Small electronics and machining firms, and the technical schools that train their staff, need a robot for pick-and-place, testing and teaching at a bench. The work is mostly round pins, taken from one fixture and set down in another. What is wanted is a six-axis desktop robot arm with a gripper, bolted to the steel table of a work cell. A control cabinet is already there. It supplies 48 V for the drives, 24 V (also from a battery) and 5 V.

People work close by. If power or air fails, the arm must stay up and the work must stay gripped. One person must be able to move the arm by hand without drive power. After a shutdown it must start again without a search movement, because fixtures may stand in its way. No cable or hose may hang outside between base and wrist.

The maker is a small machine builder. There is no money for dedicated tools, and one fitter assembles each arm. About 50 are wanted a year.

| Target or limit | Value |
|---|---|
| Payload, gripper included | 1 kg |
| Reach, tool pointing down, fingertips at table height | at least 400 mm from the base's axis |
| Working arc round the base | at least 300° |
| Loaded quarter turn of the base | at most 2 s |
| Repeatability | 0.3 mm |
| Work | pins 13 to 16 mm across |
| Base footprint | 230 x 230 mm; one side may project for plugs |
| Mass | at most 20 kg |
| Table | four M6 threads on a 162 mm square; 6 mm dowels at (81, 62) and (−81, −62) from its centre |
| Tool face | ISO 9409-1-25-4-M4 |
| Air | 0.5 MPa, 4 mm tube |
| Build cost | about €8,000 |

# The design

**What the reach and payload ask of each joint**

I take an upper arm of 200 mm and put the wrist centre 200 mm along and 72 mm across from the elbow axis, so √(200² + 72²) = 213 mm away. Stretched, shoulder to wrist is 413 mm. The shoulder stands 61 mm ahead of the base's axis and 243 mm up. With the tool down, the fingertips hang 172 mm below the wrist centre. At table height the reach is therefore 61 + √(413² − 71²) = 468 mm.

The worst load case is the arm level and straight, with the whole 1 kg at the fingertips. I estimate 3.4 kg for the upper arm, 2.2 for the elbow, 1.4 for the forearm and 0.9 for the wrist, all to be weighed. About J2 that gives 9.81 x (3.4 x 0.10 + 2.2 x 0.20 + 1.4 x 0.34 + 0.9 x 0.42 + 1 x 0.585) = 22 N m.

| Joint | Needed, N m | Rated / peak, N m | Motor, N m, and total ratio |
|---|---|---|---|
| J1 | 6, to reach 60°/s in 0.25 s with 1.5 kg m² | 25 / 45 | 0.7, 100:1 |
| J2 | 22 | 36 / 60 | 0.7, 125:1 |
| J3 | 8 | 24 / 48 | 0.5, 150:1 |
| J4, J5 | 1.8: 1 kg at 172 mm, and the wrist | 3.5 / 8 | 0.3, 100:1 and 67:1 |
| J6 | 0.5: 1 kg, 50 mm off its axis | 1 / 1.6 | 0.14, 50:1 |

Motor figures are at standstill. Torque at speed is to be tested.

**Choices that set the layout**

| Question | Chosen | Rejected, and why |
|---|---|---|
| Reduction | strain-wave unit, with one belt on J1, J4 and J5 and two on J2 and J3 | Two belt stages: 18 teeth to 115 (110 mm across) gives 6.4 a stage, 41:1 in all. 0.7 x 41 = 29 N m at standstill leaves little over 22. Planetary: 5 arcmin of play is 0.7 mm at 468 mm |
| Motors | closed-loop steppers | Servos cost more; J2's gravity load asks only 22 / 125 = 0.18 N m before losses |
| Upper arm | two cheeks and a bridge | One cheek: the harness would need a hollow J2 reducer and a hollow brake |
| J3 drive | motor beside its reducer | In line: 15 mm of reducer, 48 of motor and 20 of brake beyond the near cheek's inner face, with only 32 mm to the outside of its cover |
| Links | milled aluminium | Castings need patterns, which 50 arms a year don't repay |
| Restart | encoders that keep counting turns | Home switches need a search movement |

**Joints that carry load and let cables through**

Each link is centred on its reducer's output by a pilot and clocked by a 3 mm dowel. The dowel is pressed into the bare link and slides into a 3.05 hole in the output ring, so no press force goes through the reducer's bearing.

The J1 and J4 reducers are hollow, with acetal sleeves of 17 and 10.4 mm bore. At J2, J3 and J5 the reducer holds one side. A hollow pivot in a thin ball bearing (6808 or 6805) holds the other, and the harness passes through it. The outer rings have 0.3 mm of float, so that only the reducer locates the joint along its axis.

J1 turns ±170°. To keep the twist under 360° a metre, the harness needs 170 / 360 = 0.47 m of free length there, so it makes a whole turn in the base drum. Further slack loops serve J4 and J5.

**Staying up, stopping and starting again**

Spring-applied brakes hold J2 and J3. J2's gives 0.7 x 100 = 70 N m at the joint, and J3's 0.5 x 1.5 x 100 = 75. Two hold-to-run buttons on the base release them from the cabinet's battery. The arm must be borne by hand meanwhile.

J1 to J5 have end stops beyond the controller's limits. On J1, J2, J3 and J5 a steel pin in a polyurethane sleeve runs in a groove. At J2's peak, 60 / 0.0475 = 1260 N presses on 10 x 13 mm, or 9.7 MPa. J4 has little room, so one of its reducer's flange screws carries the stop pin, which meets a rocker on a polyurethane pad.

A 3.6 V, 2.4 Ah cell in the base feeds six encoder boards at 30 µA each: 2.4 / 0.00018 = 13,300 h, or 18 months. It is changed yearly. A 3 mm pin through reamed holes sets each axis's zero.

**Gripping a pin and feeding the gripper**

The gripper is a bought single-acting unit of 16 mm bore. Each finger has a 120° vee that centres the pin and a rubber pad that holds it. At 27 N a jaw and a friction of 0.7 they hold at most 2 x 27 x 0.7 = 38 N, against 10 N; the vee's flanks, which grip less, take part of the force. A check valve and a latching valve trap the air if the supply fails.

J6 turns ±360°, and its motor stands on the axis, so the tube can't pass there. It leaves the wrist through a grommet as a heat-set spiral: π x 36 x 4.5 turns = 509 mm of tube to pay out and draw back.

**Pieces and how they are made**

| Pieces | Material | Process and what it asks |
|---|---|---|
| Base flange, boxes, links, lids, covers, bridge | 6061-T6, painted | milled; most inside corners of 5.5 to 10.5 mm for stout cutters; fits masked |
| Base drum, turret disc | 6061-T6, painted | turned, then drilled and milled |
| Base deck, fingers | 6061-T6, bare | milled |
| Pivots, adapters, gripper plate, magnet holders | 6061-T6, bare | turned; the gripper plate's keyway broached |
| Tool flange | 6061-T6, black anodised | turned |
| Motor plates, J4 bracket, well cover | 5052-H32 sheet | laser-cut; the bracket bent |
| Pulley guard | stainless 304 | laser-cut |
| Sleeves and bushes | acetal | turned |
| J4 stop screw; rocker | 42CrMo4; 7075-T6 | turned; milled |
| In-line connector clip | PA12 | powder-printed, no tool |
| Finger pads; encoder boards | NBR; FR4 | cut; etched and placed |

Reducers, motors, brakes, belts, pulleys, bearings, gripper, valves and connectors are bought.

**One fitter, from the base up**

Output dowels go into the bare links first. Then come the drum, deck and J1 reducer, the turret, the J1 motor and belt, the flange and the connector box. The J2 drive follows, then the near cheek with the J3 drive, the elbow and the far cheek. Forearm, wrist and tool come last. The harness is threaded joint by joint as finished leads, small plugs first.

J2's belts are reached with the rear box and guard off. J3's and J5's lie under the near covers, and J4's under the elbow cover. J1's needs the arm lifted off the table, because its well opens downward.

**Check against the brief**

| Target | Verdict |
|---|---|
| Payload 1 kg | met on rated torque at every joint, with estimated masses; motor torque at speed to be tested |
| Reach 400 mm | met: 468 mm |
| Arc 300° | met: 340° |
| Quarter turn in 2 s | 90 / 60 + 0.25 = 1.75 s by calculation; motor torque at speed to be tested |
| Repeatability 0.3 mm | to be tested |
| Pins 13 to 16 mm | at its drawn size the vee centres them all, but grip on a 13 mm pin isn't shown: each jaw has only 0.1 mm of travel left, which tolerances can use up. The fingers must be redrawn with their vees further in; grip to be tested |
| Footprint | met: 194 x 200 mm with the cell's cap; the connector box projects on the plug side |
| Mass 20 kg | met by estimate: about 15 kg, to be weighed |
| Table, tool face, air | table and air met: the holes and tube size are those given. Tool face missed: the bolt circle is right, but the 4 mm dowel is fixed in the flange, so a tool needs a hole for it, while the standard has the hole in the flange. That hole must become a slip fit, and the dowel must move to the tool adapter |
| Stays up without power | met at J2 and J3; missed at J4 to J6, which have no brakes and can creep under load. Before release of the design each must get a spring-applied brake that one person can let off by hand, and forearm and wrist must grow to make room for theirs. The model still lacks these brakes and the larger forearm and wrist |
| Work stays gripped | to be tested: the valves trap the air, but leakage over time is not known |
| Moved by hand without drive power | to be tested: the buttons free J2 and J3, but the hand force that turns the reducers and motors back is not known |
| Restart without a search | met: the cell keeps the turns counted for 18 months and is changed yearly |
| No outside lines, base to wrist | met: all run inside the links, and the air spiral starts at the wrist |
| People close by | not shown: nothing in the model limits the force of a contact to what a person can safely bear. A risk assessment must settle the cell's guard and the arm's speed before anyone works beside it |
| Cabinet's supplies | voltages met: 48 V for the drives, 24 V for brakes and valve, 5 V for the encoder boards; the buyer must be asked what currents it can give |
| Cost €8,000 | not costed, which must be done before release; steppers, bought units and no dedicated tools serve it, but the brakes for J4 to J6, the larger forearm and wrist and the second belts on J2 and J3 add to it |

Of these weak spots I accept only the third; the others stay open:
- J3's brake sits on the motor, so if J3 had a single belt, its break would let the forearm drop next to the people at the bench; on J2 it would drop the whole arm while J2's brake is open. Both joints therefore have two 4 mm belts side by side, in the width of one of 9 mm, looked at yearly. With one broken, the level, loaded arm pulls 22 / 100 / 0.0143 = 15 N on J2's other belt and 8 / 100 / 0.0229 = 3.5 N on J3's. Before release of the design a test with one cut must show that the other holds the arm.
- The air spiral beyond the wrist is exposed and can sag; its sag and wear need a cycling test before release.
- Encoders sit on the motors, so a change of belt, motor or board means setting that zero again.
- The gripper's mounting holes must be checked against the drawing of the unit ordered.

design.py (build123d, millimetres) builds the pieces and their assembly, and ends with product, the parts list, where each made piece names the folder of its shop programs. Its other words: bodies: what moves as one, the first standing still; joins: how the copies of a body hold; joints: a tree, each at 0 in the pose drawn; couples: gears, screws, belts and cables; cables: drawn only; order: each copy with the way it comes from, and how far; show: about six seconds of the product at work; stands: false if it is held, hung or bolted down; mounted: what a wall, door or bench holds; part_of: the larger machine; carries: the load of its use; yearly: how many are made in a year; spec: the ratings, loads, sizes and flows of such a product; drives: what moves each axis; tools: tool points with their payload; unit: two parts of one bought reducer or screw. Part 1 of 5:

FILE: design.py
"""Six-axis bench robot, 1 kg payload: milled aluminium links, closed-loop steppers, toothed belts and strain-wave reducers."""

import functools
import itertools
import math
from collections import namedtuple
from dataclasses import dataclass

from build123d import *


# ------------------------------------------------------------------ axes
J2_AHEAD, J2_HEIGHT = 61, 243
UPPER_ARM, J4_OFFSET, FOREARM = 200, 72, 200
POSE = {"J1": -29, "J2": 26, "J3": 104.5, "J4": 3, "J5": 50, "J6": -27}  # from upright and straight
RANGE = {"J1": (-170, 170), "J2": (-55, 115), "J3": (-10, 159), "J4": (-170, 170), "J5": (-110, 110), "J6": (-360, 360)}
OVERTRAVEL, TURN_OVERTRAVEL = 3, 2  # from the controller's limit to the buffer; on J1 and J4, which turn nearly all round
# Each axis has its zero where a ground pin slides through a reamed hole of one link into one of the next; the stops are no datum
ZERO = {"J1": 0, "J2": 0, "J3": 90, "J4": 0, "J5": 0, "J6": 0}
ZERO_PIN, ZERO_DEPTH = 3, 6
ZERO_AT = {"J1": (60, 90), "J2": (46, 45), "J3": (42, 320), "J4": (26, 180), "J5": (35, 90), "J6": (26, 0)}  # radius and angle in the deck, the lids and the reducers' flanges
GAP, SEAM = 1, 0.4  # between links; between painted lids

# ------------------------------------------------------------------ screws and fits
PITCH = {2.5: 0.45, 3: 0.5, 4: 0.7, 5: 0.8, 6: 1, 10: 1.5}
CLEARANCE = {2.5: 2.9, 3: 3.4, 4: 4.5, 5: 5.5, 6: 6.6}  # ISO 273, medium
COUNTERBORE = {2.5: 5, 3: 6, 4: 7.5, 5: 9.5}
COUNTERSINK = 2.24  # ISO 10642, times the thread
HEAD_SUNK = 0.3
LEAD_IN, DRILL_POINT = 0.5, 118
PRESS, SLIP = 0.02, 0.02  # a dowel's hole under and over its size
SPIGOT_PLAY = 0.04  # taken off each spigot
DEEP_CORNER, TRAY_CORNER, SMALL_CORNER = 10.5, 7.5, 5.5  # inside corners, for cutters of 20, 14 and 10
SLOT_TRAVEL = 3  # for belt tension
Stop = namedtuple("Stop", "pin length stands buffer buffer_l")  # a steel pin that stands so far up in a polyurethane sleeve, which runs in a groove
BASE_STOP, ARM_STOP, WRIST_STOP = Stop(8, 16, 9, 18, 10), Stop(10, 24, 13, 18, 13), Stop(6, 16, 8, 11, 8)
BUFFER_BORE, GROOVE_PLAY = 0.96, 0.5  # the bore: times the pin's size
J2_STOP, J3_STOP = (47.5, -45), (39.5, 135)  # radius and angle of the pins in the turret's and the elbow's lid
STOP_BOSS, STOP_BLOCK = (16, 4), 35  # round each pin: across, high; round each end of its groove: across
J4_STOP_ANGLE, J4_STOP_SHANK, J4_STOP_HEAD, J4_STOP_PIN, J4_STOP_SLOT = 90, 16, (5.9, 3.3), (4, 4.5), (1, 1)  # head and pin: across, long; slot: wide, deep
J4_STOP_ROOT = 0.5  # the radius under its pin
# The J4 stop pin meets the nose of a rocker in the forearm's neck, which tips one of its wings into a polyurethane pad
ROCKER_R, ROCKER_DEPTH, ROCKER_POCKET, ROCKER_PIN = 26.5, 6.5, (26, 6), (3, 10)  # its pivot: from the axis, and from the reducer's output face
ROCKER_T, ROCKER_NOSE, ROCKER_SPAN, ROCKER_HUB, ROCKER_TIP, ROCKER_BLEND = 5.6, (3.2, 7.5), 20, 3, 2.5, 1.1  # the nose: wide, which leaves TURN_OVERTRAVEL, and long
ROCKER_PAD, ROCKER_PRELOAD = (20, 5, 6), 0.2

# ------------------------------------------------------------------ base
FLANGE_SIDE, FLANGE_T, FLANGE_CORNER, FLANGE_EDGE, FOOT_BOLTS = 194, 10, 17, 2, 162
FOOT_BOLT_L = 16
FLANGE_SPIGOT, WELL_D, TABLE_DOWELS = 2, 156, (81, 62)
WELL_PAD = (28, -10, 90, 20)  # for the clip and the earth screw
WELL_REBATE, WELL_COVER_T, WELL_SCREW_R, WELL_LUG = (162, 3.5), 1, 74, 10  # the rebate: across, deep
BASE_D, DRUM_TOP = 190, 138
DRUM_WALL, DRUM_BORE, DRUM_LAND, DRUM_SCREW_R, DRUM_DOWEL = 5, 164, 14, 87, 4
DECK_D, DECK_T, WINDOW_R, WINDOW_W, WINDOW_SPAN, DECK_WINDOWS = 185, 7, 68, 22, 34, (60, 120, 180)
BOX_W, BOX_OUT, BOX_BOTTOM, BOX_TOP, BOX_EDGE = 96, 124, 10.5, 76, 1
BOX_WALL, BOX_BACK, BOX_SCREWS, BOX_SINK, PORT_Z, PORT_D, AIR_X, AIR_Z = 4, 6, (30, 55), 5, 43, 38, 104, 36  # the port passes the connector endways
DSUB_FLANGE, DSUB_HOLES, DSUB_SHELL, DSUB_BODY, DSUB_CUTOUT = (66.9, 15.4, 0.8), 61.1, (53, 11, 6), (55, 13, 8), (55.6, 14)  # D-sub, shell size 5
DSUB_PANEL, DSUB_POCKET, DSUB_NUT = 1.5, (72, 20), (5.5, 3)  # the connector is fitted from inside, and comes out that way
JACK_THREAD, JACK_SCREW_L, JACK_KNOB = (2.85, 0.635), 23.5, (6, 16)  # 4-40 UNC
DSUB_RISE, JACK_POST, HOOD, HOOD_STRAIGHT, HOOD_NECK = 7, (5, 4, 6), (68, 19, 48), 20, 20  # the post: across flats, high, its stud
INLET_SHANK, CHECK_VALVE = 9, (8, 22)  # the check valve: across flats, long
DRUM_FLAT, DRUM_FLAT_Z, BUTTON_Z, CELL_Z = 1, (22, 118), (36, 58), 94  # a flat on the far side, for the brake release buttons and the encoders' cell
BUTTON_THREAD, BUTTON_SHANK, BUTTON_BODY, BUTTON_HEAD, PLUNGER, BUTTON_STROKE = (16, 1), 10, (14, 24), (19, 4), (12, 3), 1.5  # body, head and plunger: across, long
CELL, CELL_NUB, CELL_SUNK = (14.5, 50.5), (5.1, 1.2), 1  # IEC ER14505, size AA
CELL_HOLDER, CELL_HOLE, CELL_FLANGE, CELL_SCREWS = (18.6, 54), 19, (38, 22, 2.5), 30  # the holder: across, long; its flange: long, wide, thick
CELL_CAP, CELL_CAP_THREAD = (18, 6), (16, 1)  # the cap: across, high

# ------------------------------------------------------------------ turret: origin on J2, x to the rear, y up, z to the near side
DISC_T, DISC_EDGE = 12, 3
J1_STOP_R, TOE_SINK = 82, 6
DISC_BOTTOM = DRUM_TOP + GAP
DISC_TOP = DISC_BOTTOM + DISC_T
TURRET_HALF, TURRET_TOP, TURRET_TOE, TURRET_SEAM, TURRET_REAR, TURRET_EDGE = 45, 21, -22, 83, 145, 5
TURRET_FLOOR = DISC_TOP - J2_HEIGHT
HEAD_R, TURRET_WALL, TURRET_SOLE, TURRET_FACE, TONGUE, LID_T = 56, 4, 8, 7, 14, 6
SHELF_X, SHELF_Z, NOTCH_X, NOTCH_Y = 56, 32, 73, (-76, 1)
REAR_SCREWS = [(79, -15), (79, -60)]
REAR_CORNER = 6
TOP_SCREWS = [(59, 36), (69, 36)]  # x and z; they shut the threads for a lifting eye's foot
REAR_WALL, REAR_LIFT, TAB, REAR_BAY = 3, 0.3, (8, 7, 5), (33, 147)  # tab: long, high, thick; bay: half its width, its floor
TAB_PLAY = 0.1  # of the tabs in their notches, on each side
GUARD_T, GUARD_GAP, GUARD_SCREWS = 1.5, 10, [(64, 4), (77, 4)]  # a strip between the J2 pulley and the harness
GUARD_OUTLINE, GUARD_CORNER, GUARD_DROP = [(-22, -16), (82, -16), (82, 9), (40, 9), (20, 16), (-22, 16)], 4, 7  # it is lowered so far to be drawn out

# ------------------------------------------------------------------ upper arm: origin on J2, x to J3, y to the front
SHOULDER_R, ELBOW_R, WAIST, WAIST_START, BACK_KINK = 60, 52, 31, 98, 135
WAIST_BLEND = 6  # for the cutter
CHEEK_IN, CHEEK_OUT, COVER_T = TURRET_HALF + GAP, 75, 3
COVER_EDGE, COVER_INSET = 2, 3.5
SHOULDER_SCREWS, ELBOW_SCREWS, ARM_SCREWS = (117, 180, -117), (-61, 0, 61, 121), (44, 112, 173)  # the covers': angles, angles, and along the arm
CHEEK_WALL, WEB, PAD, PAD_R, HUB_R, BOSS_R = 3.5, 4, 9, 34, 31, 4
CLIP_PAD, ZERO_PAD = (87, -SHOULDER_R, 103, -24), 9
J3_MOTOR_SUNK, BRIDGE_PAD = 5, 3  # the motor is let into a pad, which reaches so far round the bridge, to keep the belt near its bearing
BRIDGE = [(61, WAIST), (135, WAIST), (135, 5), (124, -36), (61, -5)]  # clear of the rear box and the elbow with the buffers squeezed
BRIDGE_WALL, BRIDGE_CORNER = 2, 5
BRIDGE_SCREWS, BRIDGE_DOWELS = [(67, 23), (129, 23), (67, -1), (121, -28)], [(67, 11), (124, -19)]
SEAT_FLOAT = 0.3  # the far cheek's J3 seat is this much longer along the arm

# ------------------------------------------------------------------ elbow: origin on J3, x back along the forearm
ELBOW_FRONT, ELBOW_TOP, ELBOW_BACK, ELBOW_SHOULDER, ELBOW_HEEL, ELBOW_EDGE = 50, 103, 62, 51, -15, 2
ELBOW_WALL, ELBOW_FACE, ELBOW_FLOOR, ELBOW_STEP = 4, 8, 21, (-18, 46, 64)
ELBOW_SEAM, ELBOW_SEAM_FALL = ELBOW_R + 1, 30  # between the lid, which carries the pivot, and the cover, which lifts off past the cheek
ELBOW_LID_SCREWS, ELBOW_DOWELS = [(55, -12), (20, -43), (-44, 10), (-44, 45)], [(-44, 28), (55, 18)]
ELBOW_COVER_SCREWS = [(-44, 61), (-43, 96), (-2, 96), (55, 47)]
BRACKET_T, BRACKET_R, BRACKET_FOOT, BRACKET_WIDE, BRACKET_BOLTS, BRACKET_ROWS, J4_MOTOR_X = 2, 2, 30, 64, 26, (9, 23), -17
VALVE_AT, VALVE_ANGLE, VALVE, VALVE_BOLTS, VALVE_PORTS = (22, 67), -40, (40, 15, 13), 16, 6
INLINE_AT, INLINE, INLINE_NOSE = (-6, 75), (6.5, 16), (4.5, 7)  # the forearm harness's four connectors; each half and a signal plug's nose: across, long
INLINE_MOTOR_NOSE = (4, 8)  # the motor leads' halves don't mate with the signal leads'
INLINE_PITCH, INLINE_MOUTH, INLINE_WALL, INLINE_LIPS, INLINE_CLIP_W, INLINE_EAR = 8, 5.8, 1.2, 12.5, 10, 7  # they snap sideways into a clip with four seats
CLIP_BOSS_TOP = -20.5  # two bosses under the cover carry the elbow's clips

# ------------------------------------------------------------------ forearm and wrist: origin at the wrist centre
FORK_R, FORK_END, FORK_CORNER, FORK_MID_SCREW = 35, 116.5, 12, 65.5
FORK_IN, FORK_OUT = 34, 53
ROOT_HALF, ROOT_END, ROOT_SHOULDER_D, NECK_D, NECK_END, NECK_BLEND = 33.5, 120, 76, 65, 137.5, 4
ROOT_FRONT, ROOT_SLOT, ROOT_FLOOR, NECK_BORE, NECK_WEB, CAP_T = 67.5, 47, 114, 43, 6, 2
ROOT_SCREWS, ROOT_DOWEL, CLOCKING_DOWEL, ROOT_ROW, CAP_SCREWS = (80, 104), 92, 97, 28, 22
FORK_HUB_R, FORK_PAD, FORK_TONGUE, FORK_WINDOW, WRIST_STOP_R = 22, 8.5, (40, 14), (89, 0, 40, 44), 24  # the tongue: long, wide
WRIST_HALF, WRIST_LONG, WRIST_R, WRIST_CORNER, WRIST_EDGE = FORK_IN - GAP, 32, 61, 8, 3
NOSE_D, NOSE_ROOT, NOSE_END = 62, 41, 48
VENT_R, VENT_W, VENT_X = (42, 51), 2.5, 21
WRIST_WALL, WRIST_LID_T, WRIST_LID_EDGE, WRIST_FLOOR, WRIST_STEP, MOTOR_BORE, MOTOR_BORE_DEPTH = 4, 9, -26, 16.5, 33, 41, 30
WRIST_LID_SCREWS, WRIST_DOWELS = [(x, y) for x in (-25, 25) for y in (-19, 29)], [(-26, 21), (26, 21)]
GROMMET_AT, GROMMET_HOLE, GROMMET_BORE = (0, -17), 7, 3.7  # the bore grips the air tube
SPIRAL_AT, SPIRAL_D, SPIRAL_PITCH, SPIRAL_TURNS = (-20, -54), 36, 4.5, 4.5  # the air tube's spiral, beside the J6 output: its middle, its mean diameter
WRIST_COVER, WRIST_COVER_T, WRIST_COVER_CORNER, WRIST_COVER_EDGE = (-31, -23, 46, 29), 4, 4, 2  # on the rear face: from y and z to y and z
WRIST_COVER_INSET, WRIST_WINDOW, WRIST_WINDOW_DEPTH = 5, (-6, -11, 37, 13), 12  # the J6 plugs are reached through the window

# ------------------------------------------------------------------ tool: origin on the J6 output, z toward the work
TOOL_FLANGE_D, TOOL_FLANGE_FACE = 59, 6.5
ISO_CIRCLE, ISO_RECESS, ISO_DEPTH = 25, 16, 3  # ISO 9409-1-25-4-M4
ADAPTER_D, ADAPTER_T, ADAPTER_NECK, ADAPTER_NECK_L, PLATE_T = 35, 6, 16, 22, 7
STEM_D, STEM_PILOT, STEM_DIMPLE, STEM_SCREW_L, GRIPPER_SCREWS = 12, 1.5, 2, 10, (24, 12)
STEM_KEY, KEY_OUT, KEYWAY_DEPTH = (3, 6), 2, 2.5  # a dowel that stands out of the stem
GRIPPER, GUIDE, JAW, JAW_X, JAW_STROKE = (30, 20, 34), (37, 12, 7), (5, 8, 14), 10, 5
FINGER_T, FINGER_TIP_T, FINGER_W, FINGER_L, FINGER_SCREWS, FINGER_BEVEL = 5.5, 8, 10, 32, (3.5, 10), 2.5
VEE_ANGLE, VEE_DEPTH, FINGER_LEAD = 120, 2.4, 1  # centres pins 13 to 16 across
FINGER_PAD, PAD_Z, PAD_FLOOR, PAD_PLAY = (13, 4, 2), 22.5, 3, 0.2  # a 14 pin that sits in the vee presses the pad in by 0.3
FITTING_Z, FITTING_OUT, FITTING_RISE, FITTING_D, FITTING_HEX = 8, 11, 15, 9.6, (10, 6)
PLATE_TOP = TOOL_FLANGE_FACE + ADAPTER_T + ADAPTER_NECK_L
GRIPPER_TOP = PLATE_TOP + PLATE_T
JAW_TOP = GRIPPER_TOP + GRIPPER[2] + GUIDE[2]
FINGER_DROP = 0.5

# ------------------------------------------------------------------ drives
# Strain-wave units, measured back from the output face. A nose is a pilot in front of the flange; without one the body is the pilot.
Reducer = namedtuple("Reducer", "d front flange length body nose output bolts circle output_circle screw shaft bore reach fixing")
SIZE_20 = Reducer(d=90, front=10, flange=14, length=40, body=66, nose=72, output=62, bolts=6, circle=82, output_circle=50, screw=4, shaft=30, bore=21, reach=52, fixing="behind")
SIZE_11 = Reducer(d=60, front=2, flange=12, length=30, body=45, nose=0, output=44, bolts=6, circle=52, output_circle=36, screw=3, shaft=18, bore=14, reach=40, fixing="front")
REDUCER = {
    "J1": SIZE_20,
    "J2": SIZE_20._replace(shaft=10, bore=0, reach=74.5),
    "J3": Reducer(d=80, front=3, flange=14, length=32, body=60, nose=0, output=56, bolts=6, circle=70, output_circle=44, screw=4, shaft=8, bore=0, reach=44, fixing="tapped"),
    "J4": SIZE_11,
    "J5": Reducer(d=50, front=3, flange=11, length=22, body=36, nose=0, output=32, bolts=4, circle=43, output_circle=24, screw=3, shaft=6, bore=0, reach=32, fixing="tapped"),
    "J6": SIZE_11._replace(flange=7.5, length=23.5, shaft=12, bore=5, reach=30.5),
}
RATIO = {"J1": 50, "J2": 100, "J3": 100, "J4": 50, "J5": 50, "J6": 50}
PILOT_DEPTH, WRIST_PILOT_DEPTH, NOSE_STEP, FLAT = 2, 1.5, 4, 0.5
OUTPUT_DOWEL, DOWEL_L, DOWEL_OUT = 3, 8, 3.5  # it stands so far out of its link's seat
DOWEL_PLAY, DOWEL_HOLE_DEPTH = 0.05, 4.5  # in the output ring: the pilot centres the link, and the dowel only clocks it
RING_SEAM = 0.5  # half the width of the seam between the two rings of the J4 reducer's flange

Motor = namedtuple("Motor", "side length holes screw tapped pilot shaft reach corner socket")
NEMA_23 = Motor(side=56.4, length=45, holes=47.14, screw=4, tapped=6, pilot=38.1, shaft=8, reach=21, corner=3, socket="tail")
NEMA_17 = Motor(side=42.3, length=34, holes=31, screw=3, tapped=4.5, pilot=22, shaft=5, reach=18, corner=4, socket="tail")
NEMA_11 = Motor(side=28.2, length=51, holes=23, screw=2.5, tapped=3.5, pilot=22, shaft=5, reach=18, corner=1.5, socket="side")
MOTOR = {"J1": NEMA_23, "J2": NEMA_23, "J3": NEMA_17._replace(length=48, shaft=8, reach=23, socket="side"), "J4": NEMA_17._replace(socket="side"), "J5": NEMA_17, "J6": NEMA_11}
PILOT_H, SOCKET, MOTOR_PLATE_T = 1.6, (4, 10, 5), 3
BRAKE_D, BRAKE_L, BRAKE_BORES = {"J2": 48, "J3": 42}, 20, (22, 11)  # the bores pass the hub in front and the magnet holder behind
BRAKE_SHAFT = {"J2": REDUCER["J2"].shaft, "J3": MOTOR["J3"].shaft}
BRAKE_HUB, BRAKE_HUB_Z, BRAKE_DISC = (16, 21), (-10, -1), (26, 7)  # the hub: across flats, across corners; the disc: across, thick
BOARD_SIDE, BOARD_T, BOARD_CORNER, BOARD_HOLE, TAIL_HOLES, BOARD_GAP, ENCODER_MAGNET, TAIL_STUB = 28, 1.6, 2, 2.7, 23, 6, (6, 2), 1.8
BOARD_SPACER, HOLDER_D, HOLDER_GRIP = (2.7, 4.5, BOARD_GAP), 10, 1.5
MOTOR_ADAPTER_D, MOTOR_ADAPTER_T, MOTOR_ADAPTER_CIRCLE, MOTOR_ADAPTER_SINK, ADAPTER_SPIGOT = 40, 9, 34, 3.5, (26.5, 2)
HUB_SCREW = 27  # the J6 hub's set screw, back from the output face
J1_POSTS, J1_POST_L = [(x, y) for x in (-40, 40) for y in (-32, -62)], 50
J1_PLATE_SIDE, PLATE_CORNER, PLATE_MARGIN = [(26, -77), (47, -66), (47, -18)], 5, 7
J2_PLATE_SCREWS, J2_WALL_H, J2_WALL_END, J2_MOTOR_Y, J2_PLATE_EDGE = [(68, 3), (61, -20), (68, -47)], 45, -53, -37, (32.5, 31)  # the plate lies on a wall of the turret
J2_MOTOR_TURN = -7  # so that the belt passes between its screws
J3_MOTOR_Y, J3_MOTOR_TURN = 1.5, -26

# HTD 3M belts: teeth of the motor pulley, the reducer pulley and the belt; a belt's width; the pulleys' middle, back from the output face; how many belts run side by side
Belt = namedtuple("Belt", "small large teeth width plane count", defaults=[1])
BELT = {"J1": Belt(24, 48, 69, 9, 46), "J2": Belt(24, 30, 106, 4, 69.5, 2), "J3": Belt(32, 48, 105, 4, 38.5, 2), "J4": Belt(18, 36, 56, 6, 35), "J5": Belt(18, 24, 82, 6, 28)}
HTD_PITCH, HTD_LINE, HTD_GROOVE, HTD_DEPTH, BELT_BACK, PULLEY_RIM, PULLEY_HUB = 3, 0.38, 1.9, 1.28, 1.2, 1, 5

Pivot = namedtuple("Pivot", "bore spigot tight seat collar outside width lid")  # the hollow stub and its thin-section ball bearing
ARM_PIVOT = Pivot(bore=30, spigot=36, tight=0.07, seat=40, collar=43, outside=52, width=7, lid=LID_T)  # 6808
WRIST_PIVOT = Pivot(bore=18, spigot=22, tight=0.06, seat=25, collar=28, outside=37, width=7, lid=WRIST_LID_T)  # 6805
FLOAT = 0.3  # behind each outer ring: the reducer's bearing alone holds the joint along its axis
Sleeve = namedtuple("Sleeve", "bore d head head_l length")
J1_SLEEVE, J4_SLEEVE = Sleeve(17, 20, 22, 18, 72), Sleeve(10.4, 13.4, 16, 6, 48)
COLLAR, COLLAR_SEAT = (1, 1.3), (1.2, 1.5)  # high and long, as are the bead and its seat
BUSH_WALL, BEAD, BEAD_SEAT = 1.5, (0.35, 1.1), (0.5, 1.3)
CLIP_W, CLIP_T, CLIP_EAR = 8, 1, 4.5


# ================================================================== patterns, holes and outlines
def polar(radius, angle, centre=(0, 0)):
    return centre[0] + radius * math.cos(math.radians(angle)), centre[1] + radius * math.sin(math.radians(angle))


def circle_of(count, diameter, start=0):
    return [polar(diameter / 2, start + 360 * k / count) for k in range(count)]


def corners_of(width, height=None, centre=(0, 0)):
    """The four corners of a rectangle, in turn, so that [::2] and [1::2] are its diagonals."""
    return [(centre[0] + a * width / 2, centre[1] + b * (height or width) / 2) for a, b in ((1, 1), (-1, 1), (-1, -1), (1, -1))]


def above(points, z, frame=Location()):
    """Places on a face at height z that looks up."""
    return [frame * Pos(x, y, z) for x, y in points]


def below(points, z, frame=Location()):
    """Places on a face at height z that looks down."""
    return [frame * Pos(x, y, z) * Rot(180, 0, 0) for x, y in points]


@dataclass
class Holes:
    """Like holes; each runs down the z of its place. kind: clear, counterbored, countersunk, tapped, reamed, seat, flat or plain."""

    kind: str
    places: list
    size: float
    depth: float
    through: bool = True
    sink: float = 0
    pitch: float = 0

    def __post_init__(self):
        if self.kind == "counterbored":
            self.sink = self.sink or self.size + HEAD_SUNK
        if self.kind == "tapped":
            self.pitch = self.pitch or PITCH[self.size]

    @property
    def core(self):
        return round(self.size - self.pitch, 2)

    @property
    def drilled(self):
        return self.depth + 3 * self.pitch

    def seats(self, lift=0):
        """Where the heads bear, or what stands that far above them."""
        return [place * Pos(0, 0, lift - self.sink) for place in self.places]


def blind(kind, places, size, depth, **more):
    return Holes(kind, places, size, depth, through=False, **more)


DOWN, UP = (Align.CENTER, Align.CENTER, Align.MAX), (Align.CENTER, Align.CENTER, Align.MIN)


def drill(table):
    """Cuts a table of holes in the part that is being built."""
    for h in table.values():
        with Locations(*h.places):
            if h.kind == "counterbored":
                CounterBoreHole(CLEARANCE[h.size] / 2, COUNTERBORE[h.size] / 2, h.sink, h.depth)
            elif h.kind == "countersunk":
                CounterSinkHole(CLEARANCE[h.size] / 2, COUNTERSINK * h.size / 2, h.depth, 90)
            elif h.kind == "seat":
                Cylinder(h.size / 2, h.depth, align=DOWN, mode=Mode.SUBTRACT)
                Cone(h.size / 2, h.size / 2 + LEAD_IN, LEAD_IN, align=DOWN, mode=Mode.SUBTRACT)
            else:
                Cylinder((CLEARANCE[h.size] if h.kind == "clear" else h.size) / 2, h.depth, align=DOWN, mode=Mode.SUBTRACT)
                if h.kind == "tapped" and not h.through:
                    Cylinder(h.core / 2, h.drilled, align=DOWN, mode=Mode.SUBTRACT)


def threads(table):
    """The tapped holes of a bought unit."""
    return [{"male": False, "d": h.size, "pitch": h.pitch, "from": list(place.position), "to": list((place * Pos(0, 0, -h.depth)).position)}
            for h in table.values() if h.kind == "tapped" for place in h.places]


class R(float):
    """The radius of an outline's corner; a plain number there is a chamfer."""


def outline(*corners):
    with BuildSketch() as shape:
        Polygon(*[c[:2] for c in corners], align=None)
        for x, y, size in (c for c in corners if len(c) > 2):
            (fillet if isinstance(size, R) else chamfer)(shape.vertices().sort_by_distance((x, y, 0))[0], float(size))
    return shape.sketch


def box_outline(x0, y0, x1, y1, radius=0):
    return outline(*[(x, y, R(radius)) if radius else (x, y) for x, y in ((x0, y0), (x1, y0), (x1, y1), (x0, y1))])


def window(x, y, length, width, radius=8):
    return box_outline(x - length / 2, y - width / 2, x + length / 2, y + width / 2, radius)


def discs(points, diameter):
    with BuildSketch() as shape:
        with Locations(*points):
            Circle(diameter / 2)
    return shape.sketch


def slots(points, width, angle=0):
    with BuildSketch() as shape:
        with Locations(*points):
            SlotCenterToCenter(SLOT_TRAVEL, width, rotation=angle)
    return shape.sketch


def arc_slot(radius, start, end, width):
    with BuildSketch() as shape:
        with BuildLine() as line:
            CenterArc((0, 0), radius, start, end - start)
        SlotArc(line.wire(), width)
    return shape.sketch


def pocket(shape, corner, wall=0, bosses=(), within=None):
    """What a cutter can clear inside a shape's wall and round its bosses."""
    with BuildSketch() as room:
        add(shape)
        if wall:
            offset(amount=-wall)
        if within:
            add(within, mode=Mode.INTERSECT)
        for boss in bosses:
            add(boss, mode=Mode.SUBTRACT)
        offset(room.faces().sort_by(SortBy.AREA)[-1], -corner)
        offset(amount=corner)
    return room.sketch


def slab(shape, z0, z1, mode=Mode.ADD, plane=Plane.XY):
    """Extrudes a sketch between two heights, in the part that is being built."""
    extrude(plane.offset(z0) * shape, z1 - z0, dir=plane.z_dir, mode=mode)


def spin(section, mode=Mode.ADD):
    """Revolves a section (radius, z) about z, in the part that is being built."""
    revolve(Plane.XZ * section, Axis.Z, mode=mode)


def rim(part, z):
    return part.faces().filter_by(Plane.XY).sort_by(lambda f: abs(f.center().Z - z))[0].outer_wire().edges()


def tangent_angle(point, centre, radius, side):
    """Where, seen from the centre, a line from the point touches a circle."""
    dx, dy = point[0] - centre[0], point[1] - centre[1]
    return math.degrees(math.atan2(dy, dx) + side * math.acos(radius / math.hypot(dx, dy)))


def tip_radius(teeth):
    return teeth * HTD_PITCH / (2 * math.pi) - HTD_LINE


def centres(joint):
    """The centre distance that a stock belt gives."""
    belt = BELT[joint]
    free = HTD_PITCH * (belt.teeth - (belt.small + belt.large) / 2)
    step = HTD_PITCH * (belt.large - belt.small) / math.pi
    return (free + math.sqrt(free ** 2 - 2 * step ** 2)) / 4


# ================================================================== frames
FLIP, POINT_FORWARD, POINT_DOWN = Rot(180, 0, 0), Rot(0, -90, 0), Rot(90, 0, 0)
TABLE = Pos(0, 0, FOOT_BOLT_L - FLANGE_T)  # the table's top; the foot bolts reach down into it
BASE = TABLE * Rot(0, 0, -POSE["J1"])
TURRET = TABLE * Pos(-J2_AHEAD, 0, J2_HEIGHT) * Rot(90, 0, 0)
ARM = TURRET * Rot(0, 0, 90 + POSE["J2"])
ELBOW = ARM * Pos(UPPER_ARM, 0) * Rot(0, 0, POSE["J3"] - 180)
FORE = ELBOW * Pos(-FOREARM, J4_OFFSET) * Rot(POSE["J4"], 0, 0)
WRIST = FORE * Rot(0, 0, POSE["J5"] - 90)


def flange_back(joint):
    return REDUCER[joint].front + REDUCER[joint].flange


# The output face of each reducer, in the link that holds it and in the link that it carries
J1_FACE = Pos(0, 0, DISC_BOTTOM + PILOT_DEPTH)
J2_FACE = Pos(0, 0, CHEEK_IN + PILOT_DEPTH)
J3_OUTPUT = Pos(0, 0, CHEEK_IN - flange_back("J3")) * FLIP
J3_FACE = Pos(UPPER_ARM, 0) * J3_OUTPUT
J4_FACE = Pos(-ELBOW_FRONT - flange_back("J4"), J4_OFFSET) * POINT_FORWARD
J4_OUTPUT = Pos(NECK_END - WRIST_PILOT_DEPTH, 0) * POINT_FORWARD
J5_FACE = Pos(0, 0, FORK_IN - flange_back("J5")) * FLIP
J6_FACE = Pos(0, -NOSE_END - flange_back("J6")) * POINT_DOWN
TOOL = WRIST * J6_FACE * Rot(0, 0, POSE["J6"])

FIXED = {"J1": BASE * J1_FACE, "J2": TURRET * J2_FACE, "J3": ARM * J3_FACE, "J4": ELBOW * J4_FACE, "J5": FORE * J5_FACE, "J6": WRIST * J6_FACE}
CARRIED = {"J1": TABLE * J1_FACE, "J2": ARM * J2_FACE, "J3": ELBOW * J3_OUTPUT, "J4": FORE * J4_OUTPUT, "J5": WRIST * J5_FACE, "J6": TOOL}
HOLDER = {"J1": "base", "J2": "turret", "J3": "upper arm", "J4": "elbow", "J5": "forearm", "J6": "wrist"}
CARRIES = {"J1": "turret", "J2": "upper arm", "J3": "elbow", "J4": "forearm", "J5": "wrist", "J6": "tool"}

# The mounting face of each motor, in its link
DECK_BOTTOM = DRUM_TOP - DECK_T
J1_PLATE_Z = DECK_BOTTOM - J1_POST_L - MOTOR_PLATE_T
J2_PLATE_Z = SHELF_Z - J2_WALL_H
J2_MOTOR_X = math.sqrt(centres("J2") ** 2 - J2_MOTOR_Y ** 2)
J4_MOTOR_Y = J4_OFFSET - centres("J4")
J4_MOTOR_Z = ELBOW_FLOOR - BRACKET_T - BRACKET_R - NEMA_17.side / 2
J1_MOTOR = Pos(0, -centres("J1"), J1_PLATE_Z)
J2_MOTOR = Pos(J2_MOTOR_X, J2_MOTOR_Y, J2_PLATE_Z) * Rot(0, 0, J2_MOTOR_TURN) * Rot(0, 180, 0)
J3_MOTOR = Pos(UPPER_ARM - math.sqrt(centres("J3") ** 2 - J3_MOTOR_Y ** 2), J3_MOTOR_Y, CHEEK_IN + J3_MOTOR_SUNK) * Rot(0, 0, J3_MOTOR_TURN)
J4_MOTOR = Pos(J4_MOTOR_X, J4_MOTOR_Y, J4_MOTOR_Z) * POINT_FORWARD * Rot(0, 0, -90)
J5_MOTOR = Pos(centres("J5"), 0, FORK_IN)
J6_MOTOR = J6_FACE * Pos(0, 0, -REDUCER["J6"].length - MOTOR_ADAPTER_T) * Rot(0, 0, 180)
MOTOR_AT = {"J1": BASE * J1_MOTOR, "J2": TURRET * J2_MOTOR, "J3": ARM * J3_MOTOR, "J4": ELBOW * J4_MOTOR, "J5": FORE * J5_MOTOR, "J6": WRIST * J6_MOTOR}
BRAKE_AT = {"J2": FIXED["J2"] * Pos(0, 0, -SIZE_20.length), "J3": MOTOR_AT["J3"] * Pos(0, 0, -MOTOR["J3"].length)}


# The shafts, with their flats where a key reaches the set screws
INPUT_AT = {j: FIXED[j] * Rot(0, 0, 180 if j == "J3" else 0) for j in REDUCER}
ROTOR_AT = {j: MOTOR_AT[j] * Rot(0, 0, {"J4": -90, "J5": 165, "J6": 180}.get(j, 0)) for j in MOTOR}


def tail(joint):
    """From a motor's face to the face that carries its encoder board."""
    return MOTOR[joint].length + (BRAKE_L if joint == "J3" else 0)


BOARD_AT = {j: MOTOR_AT[j] * Pos(0, 0, -tail(j) - BOARD_GAP - BOARD_T) * Rot(0, 0, 180 if j in ("J4", "J6") else 0) for j in MOTOR}
MAGNET_AT = {j: MOTOR_AT[j] * Pos(0, 0, -tail(j) - TAIL_STUB) * FLIP for j in MOTOR}
BRAKE_HUB_AT = {"J2": INPUT_AT["J2"] * Pos(0, 0, -SIZE_20.length), "J3": ROTOR_AT["J3"] * Pos(0, 0, -MOTOR["J3"].length)}


def flange_bolts(joint):
    return circle_of(6, REDUCER[joint].circle, 30)


def output_bolts(joint):
    return circle_of(REDUCER[joint].bolts, REDUCER[joint].output_circle, 15 if joint == "J6" else 0)


def output_dowel(joint):
    return [polar(REDUCER[joint].output_circle / 2, output_dowel_angle(joint))]


def output_dowel_angle(joint):
    return 180 / REDUCER[joint].bolts + (75 if joint == "J6" else 0)


def output_holes(joint, face, pilot, thick, kind):
    """How a link sits on a reducer's output: a pilot, a circle of screws and a dowel, which is pressed into the bare link."""
    r = REDUCER[joint]
    return {
        "output pilot": blind("seat", below([(0, 0)], -pilot, face), r.output + SLIP, pilot),
        "output screws": Holes(kind, above(output_bolts(joint), thick, face), r.screw, thick),
        "output dowel": Holes("reamed", above(output_dowel(joint), thick, face), OUTPUT_DOWEL - PRESS, thick),
    }


def zero_point(joint, turn=0, centre=(0, 0)):
    """Where the zero pin stands; turn: from the link that ZERO_AT is given in to the other one."""
    return [polar(ZERO_AT[joint][0], ZERO_AT[joint][1] + turn, centre)]


def clip_screw(loop, heading, bore):
    """Where the screw of a cable clip stands, beside its loop."""
    return [polar(bore / 2 + CLIP_T + CLIP_EAR, heading + 90, loop)]


def groove_ends(radius, start, end, overtravel=OVERTRAVEL):
    """Where a stop's groove ends, so that the buffer meets it so far beyond the range."""
    beyond = overtravel - math.degrees(GROOVE_PLAY / radius)
    return start - beyond, end + beyond


def stop_groove(across, radius, start, end, overtravel=OVERTRAVEL):
    return arc_slot(radius, *groove_ends(radius, start, end, overtravel), across + 2 * GROOVE_PLAY)


# Cable clips: the loop's middle, the way that the harness runs, the loop's bore
BASE_CLIP, TURRET_CLIP, ARM_CLIP = ((34, 0), 0, 17), ((26, -66), 0, 17), ((95, -43), 0, 15)
ELBOW_CLIP, FORK_CLIP, WRIST_CLIP = ((35, 41), 270, 11), ((58, 15), 180, 11), ((15, 36), 90, 7)
INLINE_CLIP = (INLINE_AT, 0, 17)


# ================================================================== base
SPIGOT_TOP = FLANGE_T + FLANGE_SPIGOT
DRUM_SCREWS = circle_of(6, 2 * DRUM_SCREW_R, 30)
DRUM_DOWELS = [(-DRUM_SCREW_R, 0)]  # one at each end clocks the deck to the flange, and so J1 to the table
WELL_SCREWS = circle_of(4, 2 * WELL_SCREW_R)
EARTH_POINT = [(BASE_CLIP[0][0] + 14, 14)]
WELL_LIP = SPIGOT_TOP - WELL_REBATE[1]
FLANGE_HOLES = {
    "foot bolts": Holes("clear", above(corners_of(FOOT_BOLTS), FLANGE_T), 6, FLANGE_T),
    "drum screws": Holes("counterbored", below(DRUM_SCREWS, 0), 4, FLANGE_T),
    "table dowels": blind("reamed", below(corners_of(*(2 * v for v in TABLE_DOWELS))[::2], 0), 6, 6),
    "drum dowel": Holes("reamed", below(DRUM_DOWELS, 0), DRUM_DOWEL + SLIP, FLANGE_T),
    "rebate": blind("flat", below([(0, 0)], 0), *WELL_REBATE),
    "cover screws": Holes("tapped", below(WELL_SCREWS, WELL_REBATE[1]), 3, WELL_LIP),
    "clip screw": Holes("tapped", above(clip_screw(*BASE_CLIP), SPIGOT_TOP), 3, WELL_LIP),
    "earth screw": Holes("tapped", above(EARTH_POINT, SPIGOT_TOP), 4, WELL_LIP),
}


def make_base_flange():
    with BuildPart() as flange:
        with BuildSketch():
            RectangleRounded(FLANGE_SIDE, FLANGE_SIDE, FLANGE_CORNER)
        extrude(amount=FLANGE_T)
        fillet(rim(flange, FLANGE_T), FLANGE_EDGE)
        slab(discs([(0, 0)], DRUM_BORE - 2 * SPIGOT_PLAY), FLANGE_T, SPIGOT_TOP)
        chamfer(rim(flange, SPIGOT_TOP), LEAD_IN)
        slab(pocket(discs([(0, 0)], WELL_D), DEEP_CORNER, bosses=[box_outline(*WELL_PAD, 5), discs(WELL_SCREWS, WELL_LUG)]), 0, SPIGOT_TOP, Mode.SUBTRACT)
        drill(FLANGE_HOLES)
    return flange.part


WELL_COVER_Z = WELL_REBATE[1] - WELL_COVER_T


def make_well_cover():
    with BuildPart() as cover:  # the J1 belt, motor and board are reached through the well, with the flange left on
        with BuildSketch():
            Circle((WELL_REBATE[0] - GAP) / 2)
            add(discs(WELL_SCREWS, CLEARANCE[3]), mode=Mode.SUBTRACT)
        extrude(amount=WELL_COVER_T)
    return cover.part


OUTWARD = Pos(0, 0, PORT_Z) * Rot(0, 90, 0) * Rot(0, 0, 90)  # x across the connector box, y up, z out
BOX_SCREW_OUT = math.sqrt((BASE_D / 2) ** 2 - (BOX_SCREWS[0] / 2) ** 2)
SERVICE = Pos(0, BASE_D / 2 - DRUM_FLAT) * Rot(-90, 0, 0) * Rot(0, 0, -90)  # on the drum's flat: x up, z out
CELL_FLANGE_SCREWS = [(side * CELL_SCREWS / 2, 0) for side in (-1, 1)]
CELL_SEAT = SERVICE * Pos(CELL_Z, 0)
DRUM_HOLES = {
    "flange screws": blind("tapped", below(DRUM_SCREWS, FLANGE_T), 4, 9),
    "deck screws": blind("tapped", above(DRUM_SCREWS, DECK_BOTTOM), 4, 9),
    "dowels": blind("reamed", below(DRUM_DOWELS, FLANGE_T) + above(DRUM_DOWELS, DECK_BOTTOM), DRUM_DOWEL - PRESS, 7),
    "box screws": Holes("tapped", above(corners_of(*BOX_SCREWS), BOX_SCREW_OUT + 0.5, OUTWARD), 3, 15),
    "cable port": Holes("plain", above([(0, 0)], BASE_D / 2, OUTWARD), PORT_D, 12),
    "buttons": Holes("tapped", above([(z, 0) for z in BUTTON_Z], 0, SERVICE), BUTTON_THREAD[0], DRUM_WALL, pitch=BUTTON_THREAD[1]),
    "cell holder": Holes("plain", [CELL_SEAT], CELL_HOLE, DRUM_WALL),
    "cell holder screws": Holes("tapped", above(CELL_FLANGE_SCREWS, 0, CELL_SEAT), 3, DRUM_WALL),
}


def drum_section():
    outer, bore, relief = BASE_D / 2, DRUM_BORE / 2, BASE_D / 2 - DRUM_WALL
    low, high = FLANGE_T + DRUM_LAND, DECK_BOTTOM - DRUM_LAND
    return outline((bore, FLANGE_T, LEAD_IN), (outer, FLANGE_T), (outer, DRUM_TOP, LEAD_IN), (DECK_D / 2, DRUM_TOP, LEAD_IN), (DECK_D / 2, DECK_BOTTOM),
                   (bore, DECK_BOTTOM), (bore, high), (relief, high), (relief, low), (bore, low))


def drum_flat():
    return box_outline(DRUM_FLAT_Z[0], -BASE_D / 8, DRUM_FLAT_Z[1], BASE_D / 8)


def make_base_drum():
    with BuildPart() as drum:
        spin(drum_section())
        slab(drum_flat(), 0, DRUM_FLAT, Mode.SUBTRACT, Plane(SERVICE))
        drill(DRUM_HOLES)
    return drum.part

DECK_HOLES = {
    "reducer seat": Holes("seat", below([(0, 0)], DECK_BOTTOM), SIZE_20.nose + SLIP, DECK_T),
    "reducer screws": Holes("tapped", below(flange_bolts("J1"), DECK_BOTTOM), 4, DECK_T),
    "drum screws": Holes("counterbored", above(DRUM_SCREWS, DRUM_TOP), 4, DECK_T),
    "posts": Holes("tapped", below(J1_POSTS, DECK_BOTTOM), 4, DECK_T),
    "stop pin": Holes("reamed", above([(J1_STOP_R, 0)], DRUM_TOP), BASE_STOP.pin - PRESS, DECK_T),
    "drum dowel": Holes("reamed", below(DRUM_DOWELS, DECK_BOTTOM), DRUM_DOWEL + SLIP, DECK_T),
    "zero pin": Holes("reamed", below(zero_point("J1"), DECK_BOTTOM), ZERO_PIN, DECK_T),
}


def make_base_deck():
    with BuildPart() as deck:
        slab(discs([(0, 0)], DECK_D - 2 * SPIGOT_PLAY), DECK_BOTTOM, DRUM_TOP)
        chamfer(rim(deck, DECK_BOTTOM), LEAD_IN)
        for angle in DECK_WINDOWS:  # the driver reaches the turret's toe screws through these
            slab(arc_slot(WINDOW_R, angle - WINDOW_SPAN / 2, angle + WINDOW_SPAN / 2, WINDOW_W), DECK_BOTTOM, DRUM_TOP, Mode.SUBTRACT)
        drill(DECK_HOLES)
    return deck.part


JACK_POINTS = [(side * DSUB_HOLES / 2, 0) for side in (-1, 1)]
PANEL = OUTWARD * Pos(0, DSUB_RISE, BOX_OUT)
BOX_HOLES = {
    "drum screws": Holes("counterbored", above(corners_of(*BOX_SCREWS), BOX_OUT, OUTWARD), 3, BOX_OUT - BOX_SCREW_OUT + 0.4, sink=BOX_SINK),
    "jack posts": Holes("clear", above(JACK_POINTS, 0, PANEL), 3, DSUB_PANEL),
    "air inlet": Holes("plain", [Pos(AIR_X, BOX_W / 2, AIR_Z) * Rot(-90, 0, 0)], 10.5, BOX_WALL),
}


def make_connector_box():
    face, section = Plane(OUTWARD), box_outline(-BOX_W / 2, BOX_BOTTOM - PORT_Z, BOX_W / 2, BOX_TOP - PORT_Z, BOX_EDGE)
    with BuildPart() as box:
        slab(section, BASE_D / 2 - 15, BOX_OUT, plane=face)
        chamfer(box.faces().sort_by(Axis.X)[-1].edges(), LEAD_IN)
        Cylinder(BASE_D / 2, BOX_TOP + 1, align=UP, mode=Mode.SUBTRACT)
        room = pocket(box_outline(BOX_WALL - BOX_W / 2, BOX_BOTTOM + BOX_WALL - PORT_Z, BOX_W / 2 - BOX_WALL, BOX_TOP - BOX_WALL - PORT_Z), SMALL_CORNER,
                      bosses=[discs(corners_of(*BOX_SCREWS), 2 * BOSS_R + 1)])
        slab(room, BASE_D / 2 - 15, BOX_OUT - BOX_BACK, Mode.SUBTRACT, face)
        slab(window(0, DSUB_RISE, *DSUB_POCKET, SMALL_CORNER), BOX_OUT - BOX_BACK, BOX_OUT - DSUB_PANEL, Mode.SUBTRACT, face)
        slab(window(0, DSUB_RISE, *DSUB_CUTOUT, 3.5), BOX_OUT - DSUB_PANEL, BOX_OUT, Mode.SUBTRACT, face)
        drill(BOX_HOLES)
    return box.part


def motor_plate_holes(motor, centre):
    with BuildSketch() as holes:
        add(discs([centre], motor.pilot + 0.3))
        add(discs(corners_of(motor.holes, centre=centre), CLEARANCE[motor.screw]))
    return holes.sketch


def make_j1_motor_plate():
    with BuildPart() as plate:
        with BuildSketch():
            add(outline(*[(side * x, y, R(PLATE_CORNER)) for side in (1, -1) for x, y in J1_PLATE_SIDE[::side]]))
            add(motor_plate_holes(NEMA_23, (0, -centres("J1"))), mode=Mode.SUBTRACT)
            add(slots(J1_POSTS, CLEARANCE[4], 90), mode=Mode.SUBTRACT)
        extrude(amount=MOTOR_PLATE_T)
    return plate.part


# ================================================================== turret
TOE_SCREWS, TONGUE_SCREWS, TURRET_DOWELS = [(-60, y) for y in (-28, 28)], [(29, y) for y in (-24, 24)], [(-45, 0), (10, -28)]  # on the disc
ON_DISC = TURRET.inverse() * TABLE
DISC_HOLES = {
    **output_holes("J1", J1_FACE, PILOT_DEPTH, DISC_T - PILOT_DEPTH, "counterbored"),
    "toe screws": Holes("counterbored", below(TOE_SCREWS, DISC_BOTTOM), 5, DISC_T, sink=TOE_SINK),
    "zero pin": Holes("reamed", below(zero_point("J1", -ZERO["J1"]), DISC_BOTTOM), ZERO_PIN, DISC_T),
    "tongue screws": Holes("tapped", above(TONGUE_SCREWS, DISC_TOP), 5, DISC_T),
    "dowels": Holes("reamed", above(TURRET_DOWELS, DISC_TOP), 4 - PRESS, DISC_T),
}


def disc_section():
    pilot, floor, bore = (SIZE_20.output + SLIP) / 2, DISC_BOTTOM + PILOT_DEPTH, J1_SLEEVE.head / 2
    collar, step = bore + COLLAR_SEAT[0], floor + COLLAR_SEAT[1]
    return outline((bore, step, 0.3), (collar, step), (collar, floor), (pilot, floor), (pilot, DISC_BOTTOM, LEAD_IN),
                   (BASE_D / 2, DISC_BOTTOM, LEAD_IN), (BASE_D / 2, DISC_TOP, R(DISC_EDGE)), (bore, DISC_TOP, LEAD_IN))


J1_GROOVE_FLOOR = DRUM_TOP + BASE_STOP.buffer_l + GROOVE_PLAY


def j1_stop_groove():
    return stop_groove(BASE_STOP.buffer, J1_STOP_R, *(-a for a in RANGE["J1"][::-1]), TURN_OVERTRAVEL)


def make_turret_disc():
    with BuildPart() as disc:
        spin(disc_section())
        slab(j1_stop_groove(), DISC_BOTTOM, J1_GROOVE_FLOOR, Mode.SUBTRACT)
        drill({name: holes for name, holes in DISC_HOLES.items() if name != "output pilot"})
    return disc.part


LID_FACE = LID_T - TURRET_HALF
LID_CIRCLE, LID_LOW, LID_HIGH = HEAD_R - 6, TURRET_FLOOR + 7, TURRET_TOP - 7
TURRET_LID_SCREWS = [polar(LID_CIRCLE, a) for a in (60, 120, 180)] + [(-14, LID_LOW), (70, LID_LOW), (58, LID_HIGH)]
TURRET_LID_DOWELS = [polar(LID_CIRCLE, 150), (30, LID_LOW)]
TOP_PLACES = [Pos(x, TURRET_TOP, z) * Rot(-90, 0, 0) for x, z in TOP_SCREWS]
TOP_SINK = COUNTERSINK * 3
TURRET_HOLES = {
    "reducer seat": Holes("seat", below([(0, 0)], TURRET_HALF - TURRET_FACE), SIZE_20.nose + SLIP, TURRET_FACE),
    "reducer screws": Holes("tapped", above(flange_bolts("J2"), TURRET_HALF), 4, TURRET_FACE),
    "top screws": blind("tapped", TOP_PLACES, 3, 8),
    "rear box screws": Holes("countersunk", above(REAR_SCREWS, TURRET_HALF), 2.5, REAR_WALL),
    "lid screws": blind("tapped", below(TURRET_LID_SCREWS, LID_FACE), 3, 8),
    "lid dowels": blind("reamed", below(TURRET_LID_DOWELS, LID_FACE), 3 - PRESS, 6),
    "motor plate screws": blind("tapped", below(J2_PLATE_SCREWS, J2_PLATE_Z), 4, 11),
    "toe screws": blind("tapped", below(TOE_SCREWS, DISC_TOP, ON_DISC), 5, 12),
    "tongue screws": Holes("clear", above(TONGUE_SCREWS, DISC_TOP + TURRET_SOLE, ON_DISC), 5, TURRET_SOLE),
    "disc dowels": blind("reamed", below(TURRET_DOWELS, DISC_TOP, ON_DISC), 4 + SLIP, 5),
    "cable way": Holes("plain", below([(0, 0)], DISC_TOP, ON_DISC), J1_SLEEVE.head + 0.5, TURRET_SOLE + 4),
}


def turret_outline(rear=TURRET_SEAM):
    with BuildSketch() as side:
        Circle(HEAD_R)
        touch = polar(HEAD_R, tangent_angle((TURRET_TOE, TURRET_FLOOR), (0, 0), HEAD_R, -1))
        Polygon((TURRET_TOE, TURRET_FLOOR), (rear, TURRET_FLOOR), (rear, TURRET_TOP), (0, TURRET_TOP), touch, align=None)
        fillet(side.vertices().sort_by_distance((HEAD_R, TURRET_TOP, 0))[0], DEEP_CORNER)
    return side.sketch


def turret_edges(part, z):
    """A side's edges, but for those at the disc and at the rear box."""
    return rim(part, z).filter_by(lambda e: e.center().Y > TURRET_FLOOR + 1 and e.center().X < TURRET_SEAM - 1)


def tab_notch():
    return box_outline(NOTCH_X, NOTCH_Y[0], TURRET_REAR, NOTCH_Y[1], DEEP_CORNER)


def make_turret_housing():
    sole = TURRET_FLOOR + TURRET_SOLE
    bosses = [discs(TURRET_LID_SCREWS + TURRET_LID_DOWELS, 2 * BOSS_R)]
    room = pocket(turret_outline(TURRET_REAR), DEEP_CORNER, TURRET_WALL, bosses, box_outline(-HEAD_R, sole, TURRET_REAR, HEAD_R))
    lower_room = pocket(room, DEEP_CORNER - 0.1, bosses=[box_outline(SHELF_X, J2_WALL_END, NOTCH_X, TURRET_TOP, BOSS_R)])  # round the wall for the J2 motor's plate
    with BuildPart() as housing:
        slab(turret_outline(), LID_FACE, TURRET_HALF)
        fillet(turret_edges(housing, TURRET_HALF), TURRET_EDGE)
        slab(box_outline(TURRET_SEAM, TURRET_FLOOR, TURRET_SEAM + TONGUE, sole), LID_FACE, SHELF_Z)
        slab(room, LID_FACE, J2_PLATE_Z, Mode.SUBTRACT)
        slab(lower_room, J2_PLATE_Z, SHELF_Z, Mode.SUBTRACT)
        slab(pocket(lower_room, DEEP_CORNER - 0.2, within=box_outline(-HEAD_R, sole - 1, SHELF_X, HEAD_R)), SHELF_Z, TURRET_HALF - TURRET_FACE, Mode.SUBTRACT)
        slab(tab_notch(), SHELF_Z, TURRET_HALF - REAR_WALL, Mode.SUBTRACT)
        drill(TURRET_HOLES)
        with Locations(*[place * Pos(0, 0, -TOP_SINK / 2) for place in TOP_PLACES]):
            Cone(0, TOP_SINK / 2 + 1, TOP_SINK / 2 + 1, align=UP, mode=Mode.SUBTRACT)
    return housing.part


def lid_holes(screws, dowels, outside, pivot):
    """A far-side lid: its screws and dowels, and the seat of its pivot."""
    return {
        "pivot seat": Holes("seat", below([(0, 0)], -outside), pivot.spigot, pivot.lid),
        "screws": Holes("countersunk", below(screws, -outside), 3, pivot.lid),
        "dowels": Holes("reamed", below(dowels, -outside), 3 + SLIP, pivot.lid),
    }


STOP_BOSS_TOP = LID_FACE + STOP_BOSS[1]


def stop_pin_hole(stop):
    return Holes("reamed", below([polar(*stop)], -TURRET_HALF), ARM_STOP.pin - PRESS, LID_T + STOP_BOSS[1])


TURRET_LID_HOLES = {
    **lid_holes(TURRET_LID_SCREWS, TURRET_LID_DOWELS, TURRET_HALF, ARM_PIVOT),
    "stop pin": stop_pin_hole(J2_STOP),
    "zero pin": Holes("reamed", below(zero_point("J2"), -TURRET_HALF), ZERO_PIN, LID_T),
    "guard screws": Holes("countersunk", below(GUARD_SCREWS, -TURRET_HALF), 3, LID_T),
    "rear box screws": Holes("countersunk", below(REAR_SCREWS, -TURRET_HALF), 2.5, REAR_WALL),
    "clip screw": Holes("tapped", above(clip_screw(*TURRET_CLIP), LID_FACE), 3, LID_T),
}


def make_turret_lid():
    with BuildPart() as lid:  # on the far side
        slab(turret_outline(), -TURRET_HALF, LID_FACE)
        fillet(turret_edges(lid, -TURRET_HALF), TURRET_EDGE)
        split(bisect_by=Plane.ZX.offset(TURRET_FLOOR + REAR_LIFT))  # it hangs on its dowels, clear of the disc like the rear box
        slab(tab_notch(), REAR_WALL - TURRET_HALF, LID_FACE, Mode.SUBTRACT)
        slab(discs([polar(*J2_STOP)], STOP_BOSS[0]), LID_FACE, STOP_BOSS_TOP)
        drill(TURRET_LID_HOLES)
    return lid.part


def make_pulley_guard():
    """Its spacers are screwed from outside the lid. With the rear box off it is drawn out rearward, and the J2 belts after it."""
    with BuildPart() as guard:
        with BuildSketch():
            add(outline(*[(*corner, R(GUARD_CORNER)) for corner in GUARD_OUTLINE]))
            add(discs(GUARD_SCREWS, CLEARANCE[3]), mode=Mode.SUBTRACT)
        extrude(amount=GUARD_T)
    return guard.part


TAB_FACE = TURRET_HALF - REAR_WALL - TAB_PLAY
REAR_BOX_HOLES = {"tabs": Holes("tapped", above(REAR_SCREWS, TAB_FACE) + below(REAR_SCREWS, -TAB_FACE), 2.5, TAB[2] - TAB_PLAY)}


def rear_box_plan(front=TURRET_SEAM):
    """Its back follows the disc's rim."""
    with BuildSketch() as plan:
        add(box_outline(front, -TURRET_HALF, J2_AHEAD + BASE_D, TURRET_HALF))
        add(discs([(J2_AHEAD, 0)], BASE_D), mode=Mode.INTERSECT)
        fillet(plan.vertices().filter_by(lambda v: v.X > front + 1 and abs(v.Y) > 1), REAR_CORNER)
    return plan.sketch


def make_rear_box():
    bottom, inside = TURRET_FLOOR + REAR_LIFT, TURRET_HALF - REAR_WALL
    tabs = [box_outline(y - TAB[1] / 2, side * (inside - TAB[2]), y + TAB[1] / 2, side * inside) for _, y in REAR_SCREWS for side in (-1, 1)]
    with BuildPart() as box:
        slab(rear_box_plan(), -TURRET_TOP, -bottom, plane=Plane.XZ)
        fillet(box.faces().sort_by(Axis.Y)[-1].edges().filter_by(lambda e: e.center().X > TURRET_SEAM + 1), TURRET_EDGE)
        chamfer(box.faces().sort_by(Axis.X)[0].edges().filter_by(lambda e: e.center().Y > bottom + 1), LEAD_IN)
        slab(pocket(box_outline(bottom + REAR_WALL, -inside, TURRET_TOP - REAR_WALL, inside), TRAY_CORNER, bosses=tabs), TURRET_SEAM, TURRET_REAR - REAR_WALL, Mode.SUBTRACT, Plane.YZ)
        slab(box_outline(bottom + REAR_WALL, -REAR_BAY[0], TURRET_TOP - REAR_WALL, REAR_BAY[0], TRAY_CORNER), TURRET_REAR - REAR_WALL, REAR_BAY[1], Mode.SUBTRACT, Plane.YZ)
        slab(box_outline(bottom - 10, -inside, bottom + 20, inside, TRAY_CORNER), TURRET_SEAM, TURRET_SEAM + TONGUE + 1, Mode.SUBTRACT, Plane.YZ)
        with BuildSketch(Plane.YZ.offset(TURRET_SEAM)):
            add(tabs)
            add(box_outline(bottom, -TAB_FACE, TURRET_TOP, TAB_FACE), mode=Mode.INTERSECT)
        extrude(amount=-TAB[0])
        drill(REAR_BOX_HOLES)
    return box.part


def make_j2_motor_plate():
    """The motor slides in it, and its screws are reached with the rear box off."""
    (long, high), upper = J2_PLATE_EDGE, J2_PLATE_SCREWS[0]
    right, low, top = J2_MOTOR_X + long, J2_MOTOR_Y - high, upper[1] + PLATE_MARGIN - GAP
    rim_points = [(SHELF_X, top), (SHELF_X, J2_WALL_END), (NOTCH_X - GAP, J2_WALL_END), (J2_MOTOR_X - long, low), (right, low), (right, J2_MOTOR_Y + high), (upper[0] + PLATE_MARGIN, top)]
    with BuildPart() as plate:
        with BuildSketch():
            add(outline(*[(*corner, R(PLATE_CORNER)) for corner in rim_points]))
            add(motor_slots(NEMA_23, J2_MOTOR), mode=Mode.SUBTRACT)
            add(discs(J2_PLATE_SCREWS, CLEARANCE[4]), mode=Mode.SUBTRACT)
        extrude(amount=MOTOR_PLATE_T)
    return plate.part


def pivot_section(p):
    """The spigot is pressed into a lid; the bearing sits beyond the collar; the bush's beads lie in the steps of the bore."""
    bore, spigot, seat, end = p.bore / 2, (p.spigot + p.tight) / 2, (p.seat + 0.01) / 2, GAP + p.width
    mouth, low, high = bore + BEAD_SEAT[0], BEAD_SEAT[1] - p.lid, end - BEAD_SEAT[1]
    return outline((mouth, -p.lid), (spigot, -p.lid, LEAD_IN), (spigot, 0), (p.collar / 2, 0), (p.collar / 2, GAP), (seat, GAP), (seat, end, LEAD_IN),
                   (mouth, end), (mouth, high), (bore, high, 0.3), (bore, low), (mouth, low))


def make_arm_pivot():
    with BuildPart() as pivot:
        spin(pivot_section(ARM_PIVOT))
    return pivot.part


def make_wrist_pivot():
    with BuildPart() as pivot:
        spin(pivot_section(WRIST_PIVOT))
    return pivot.part
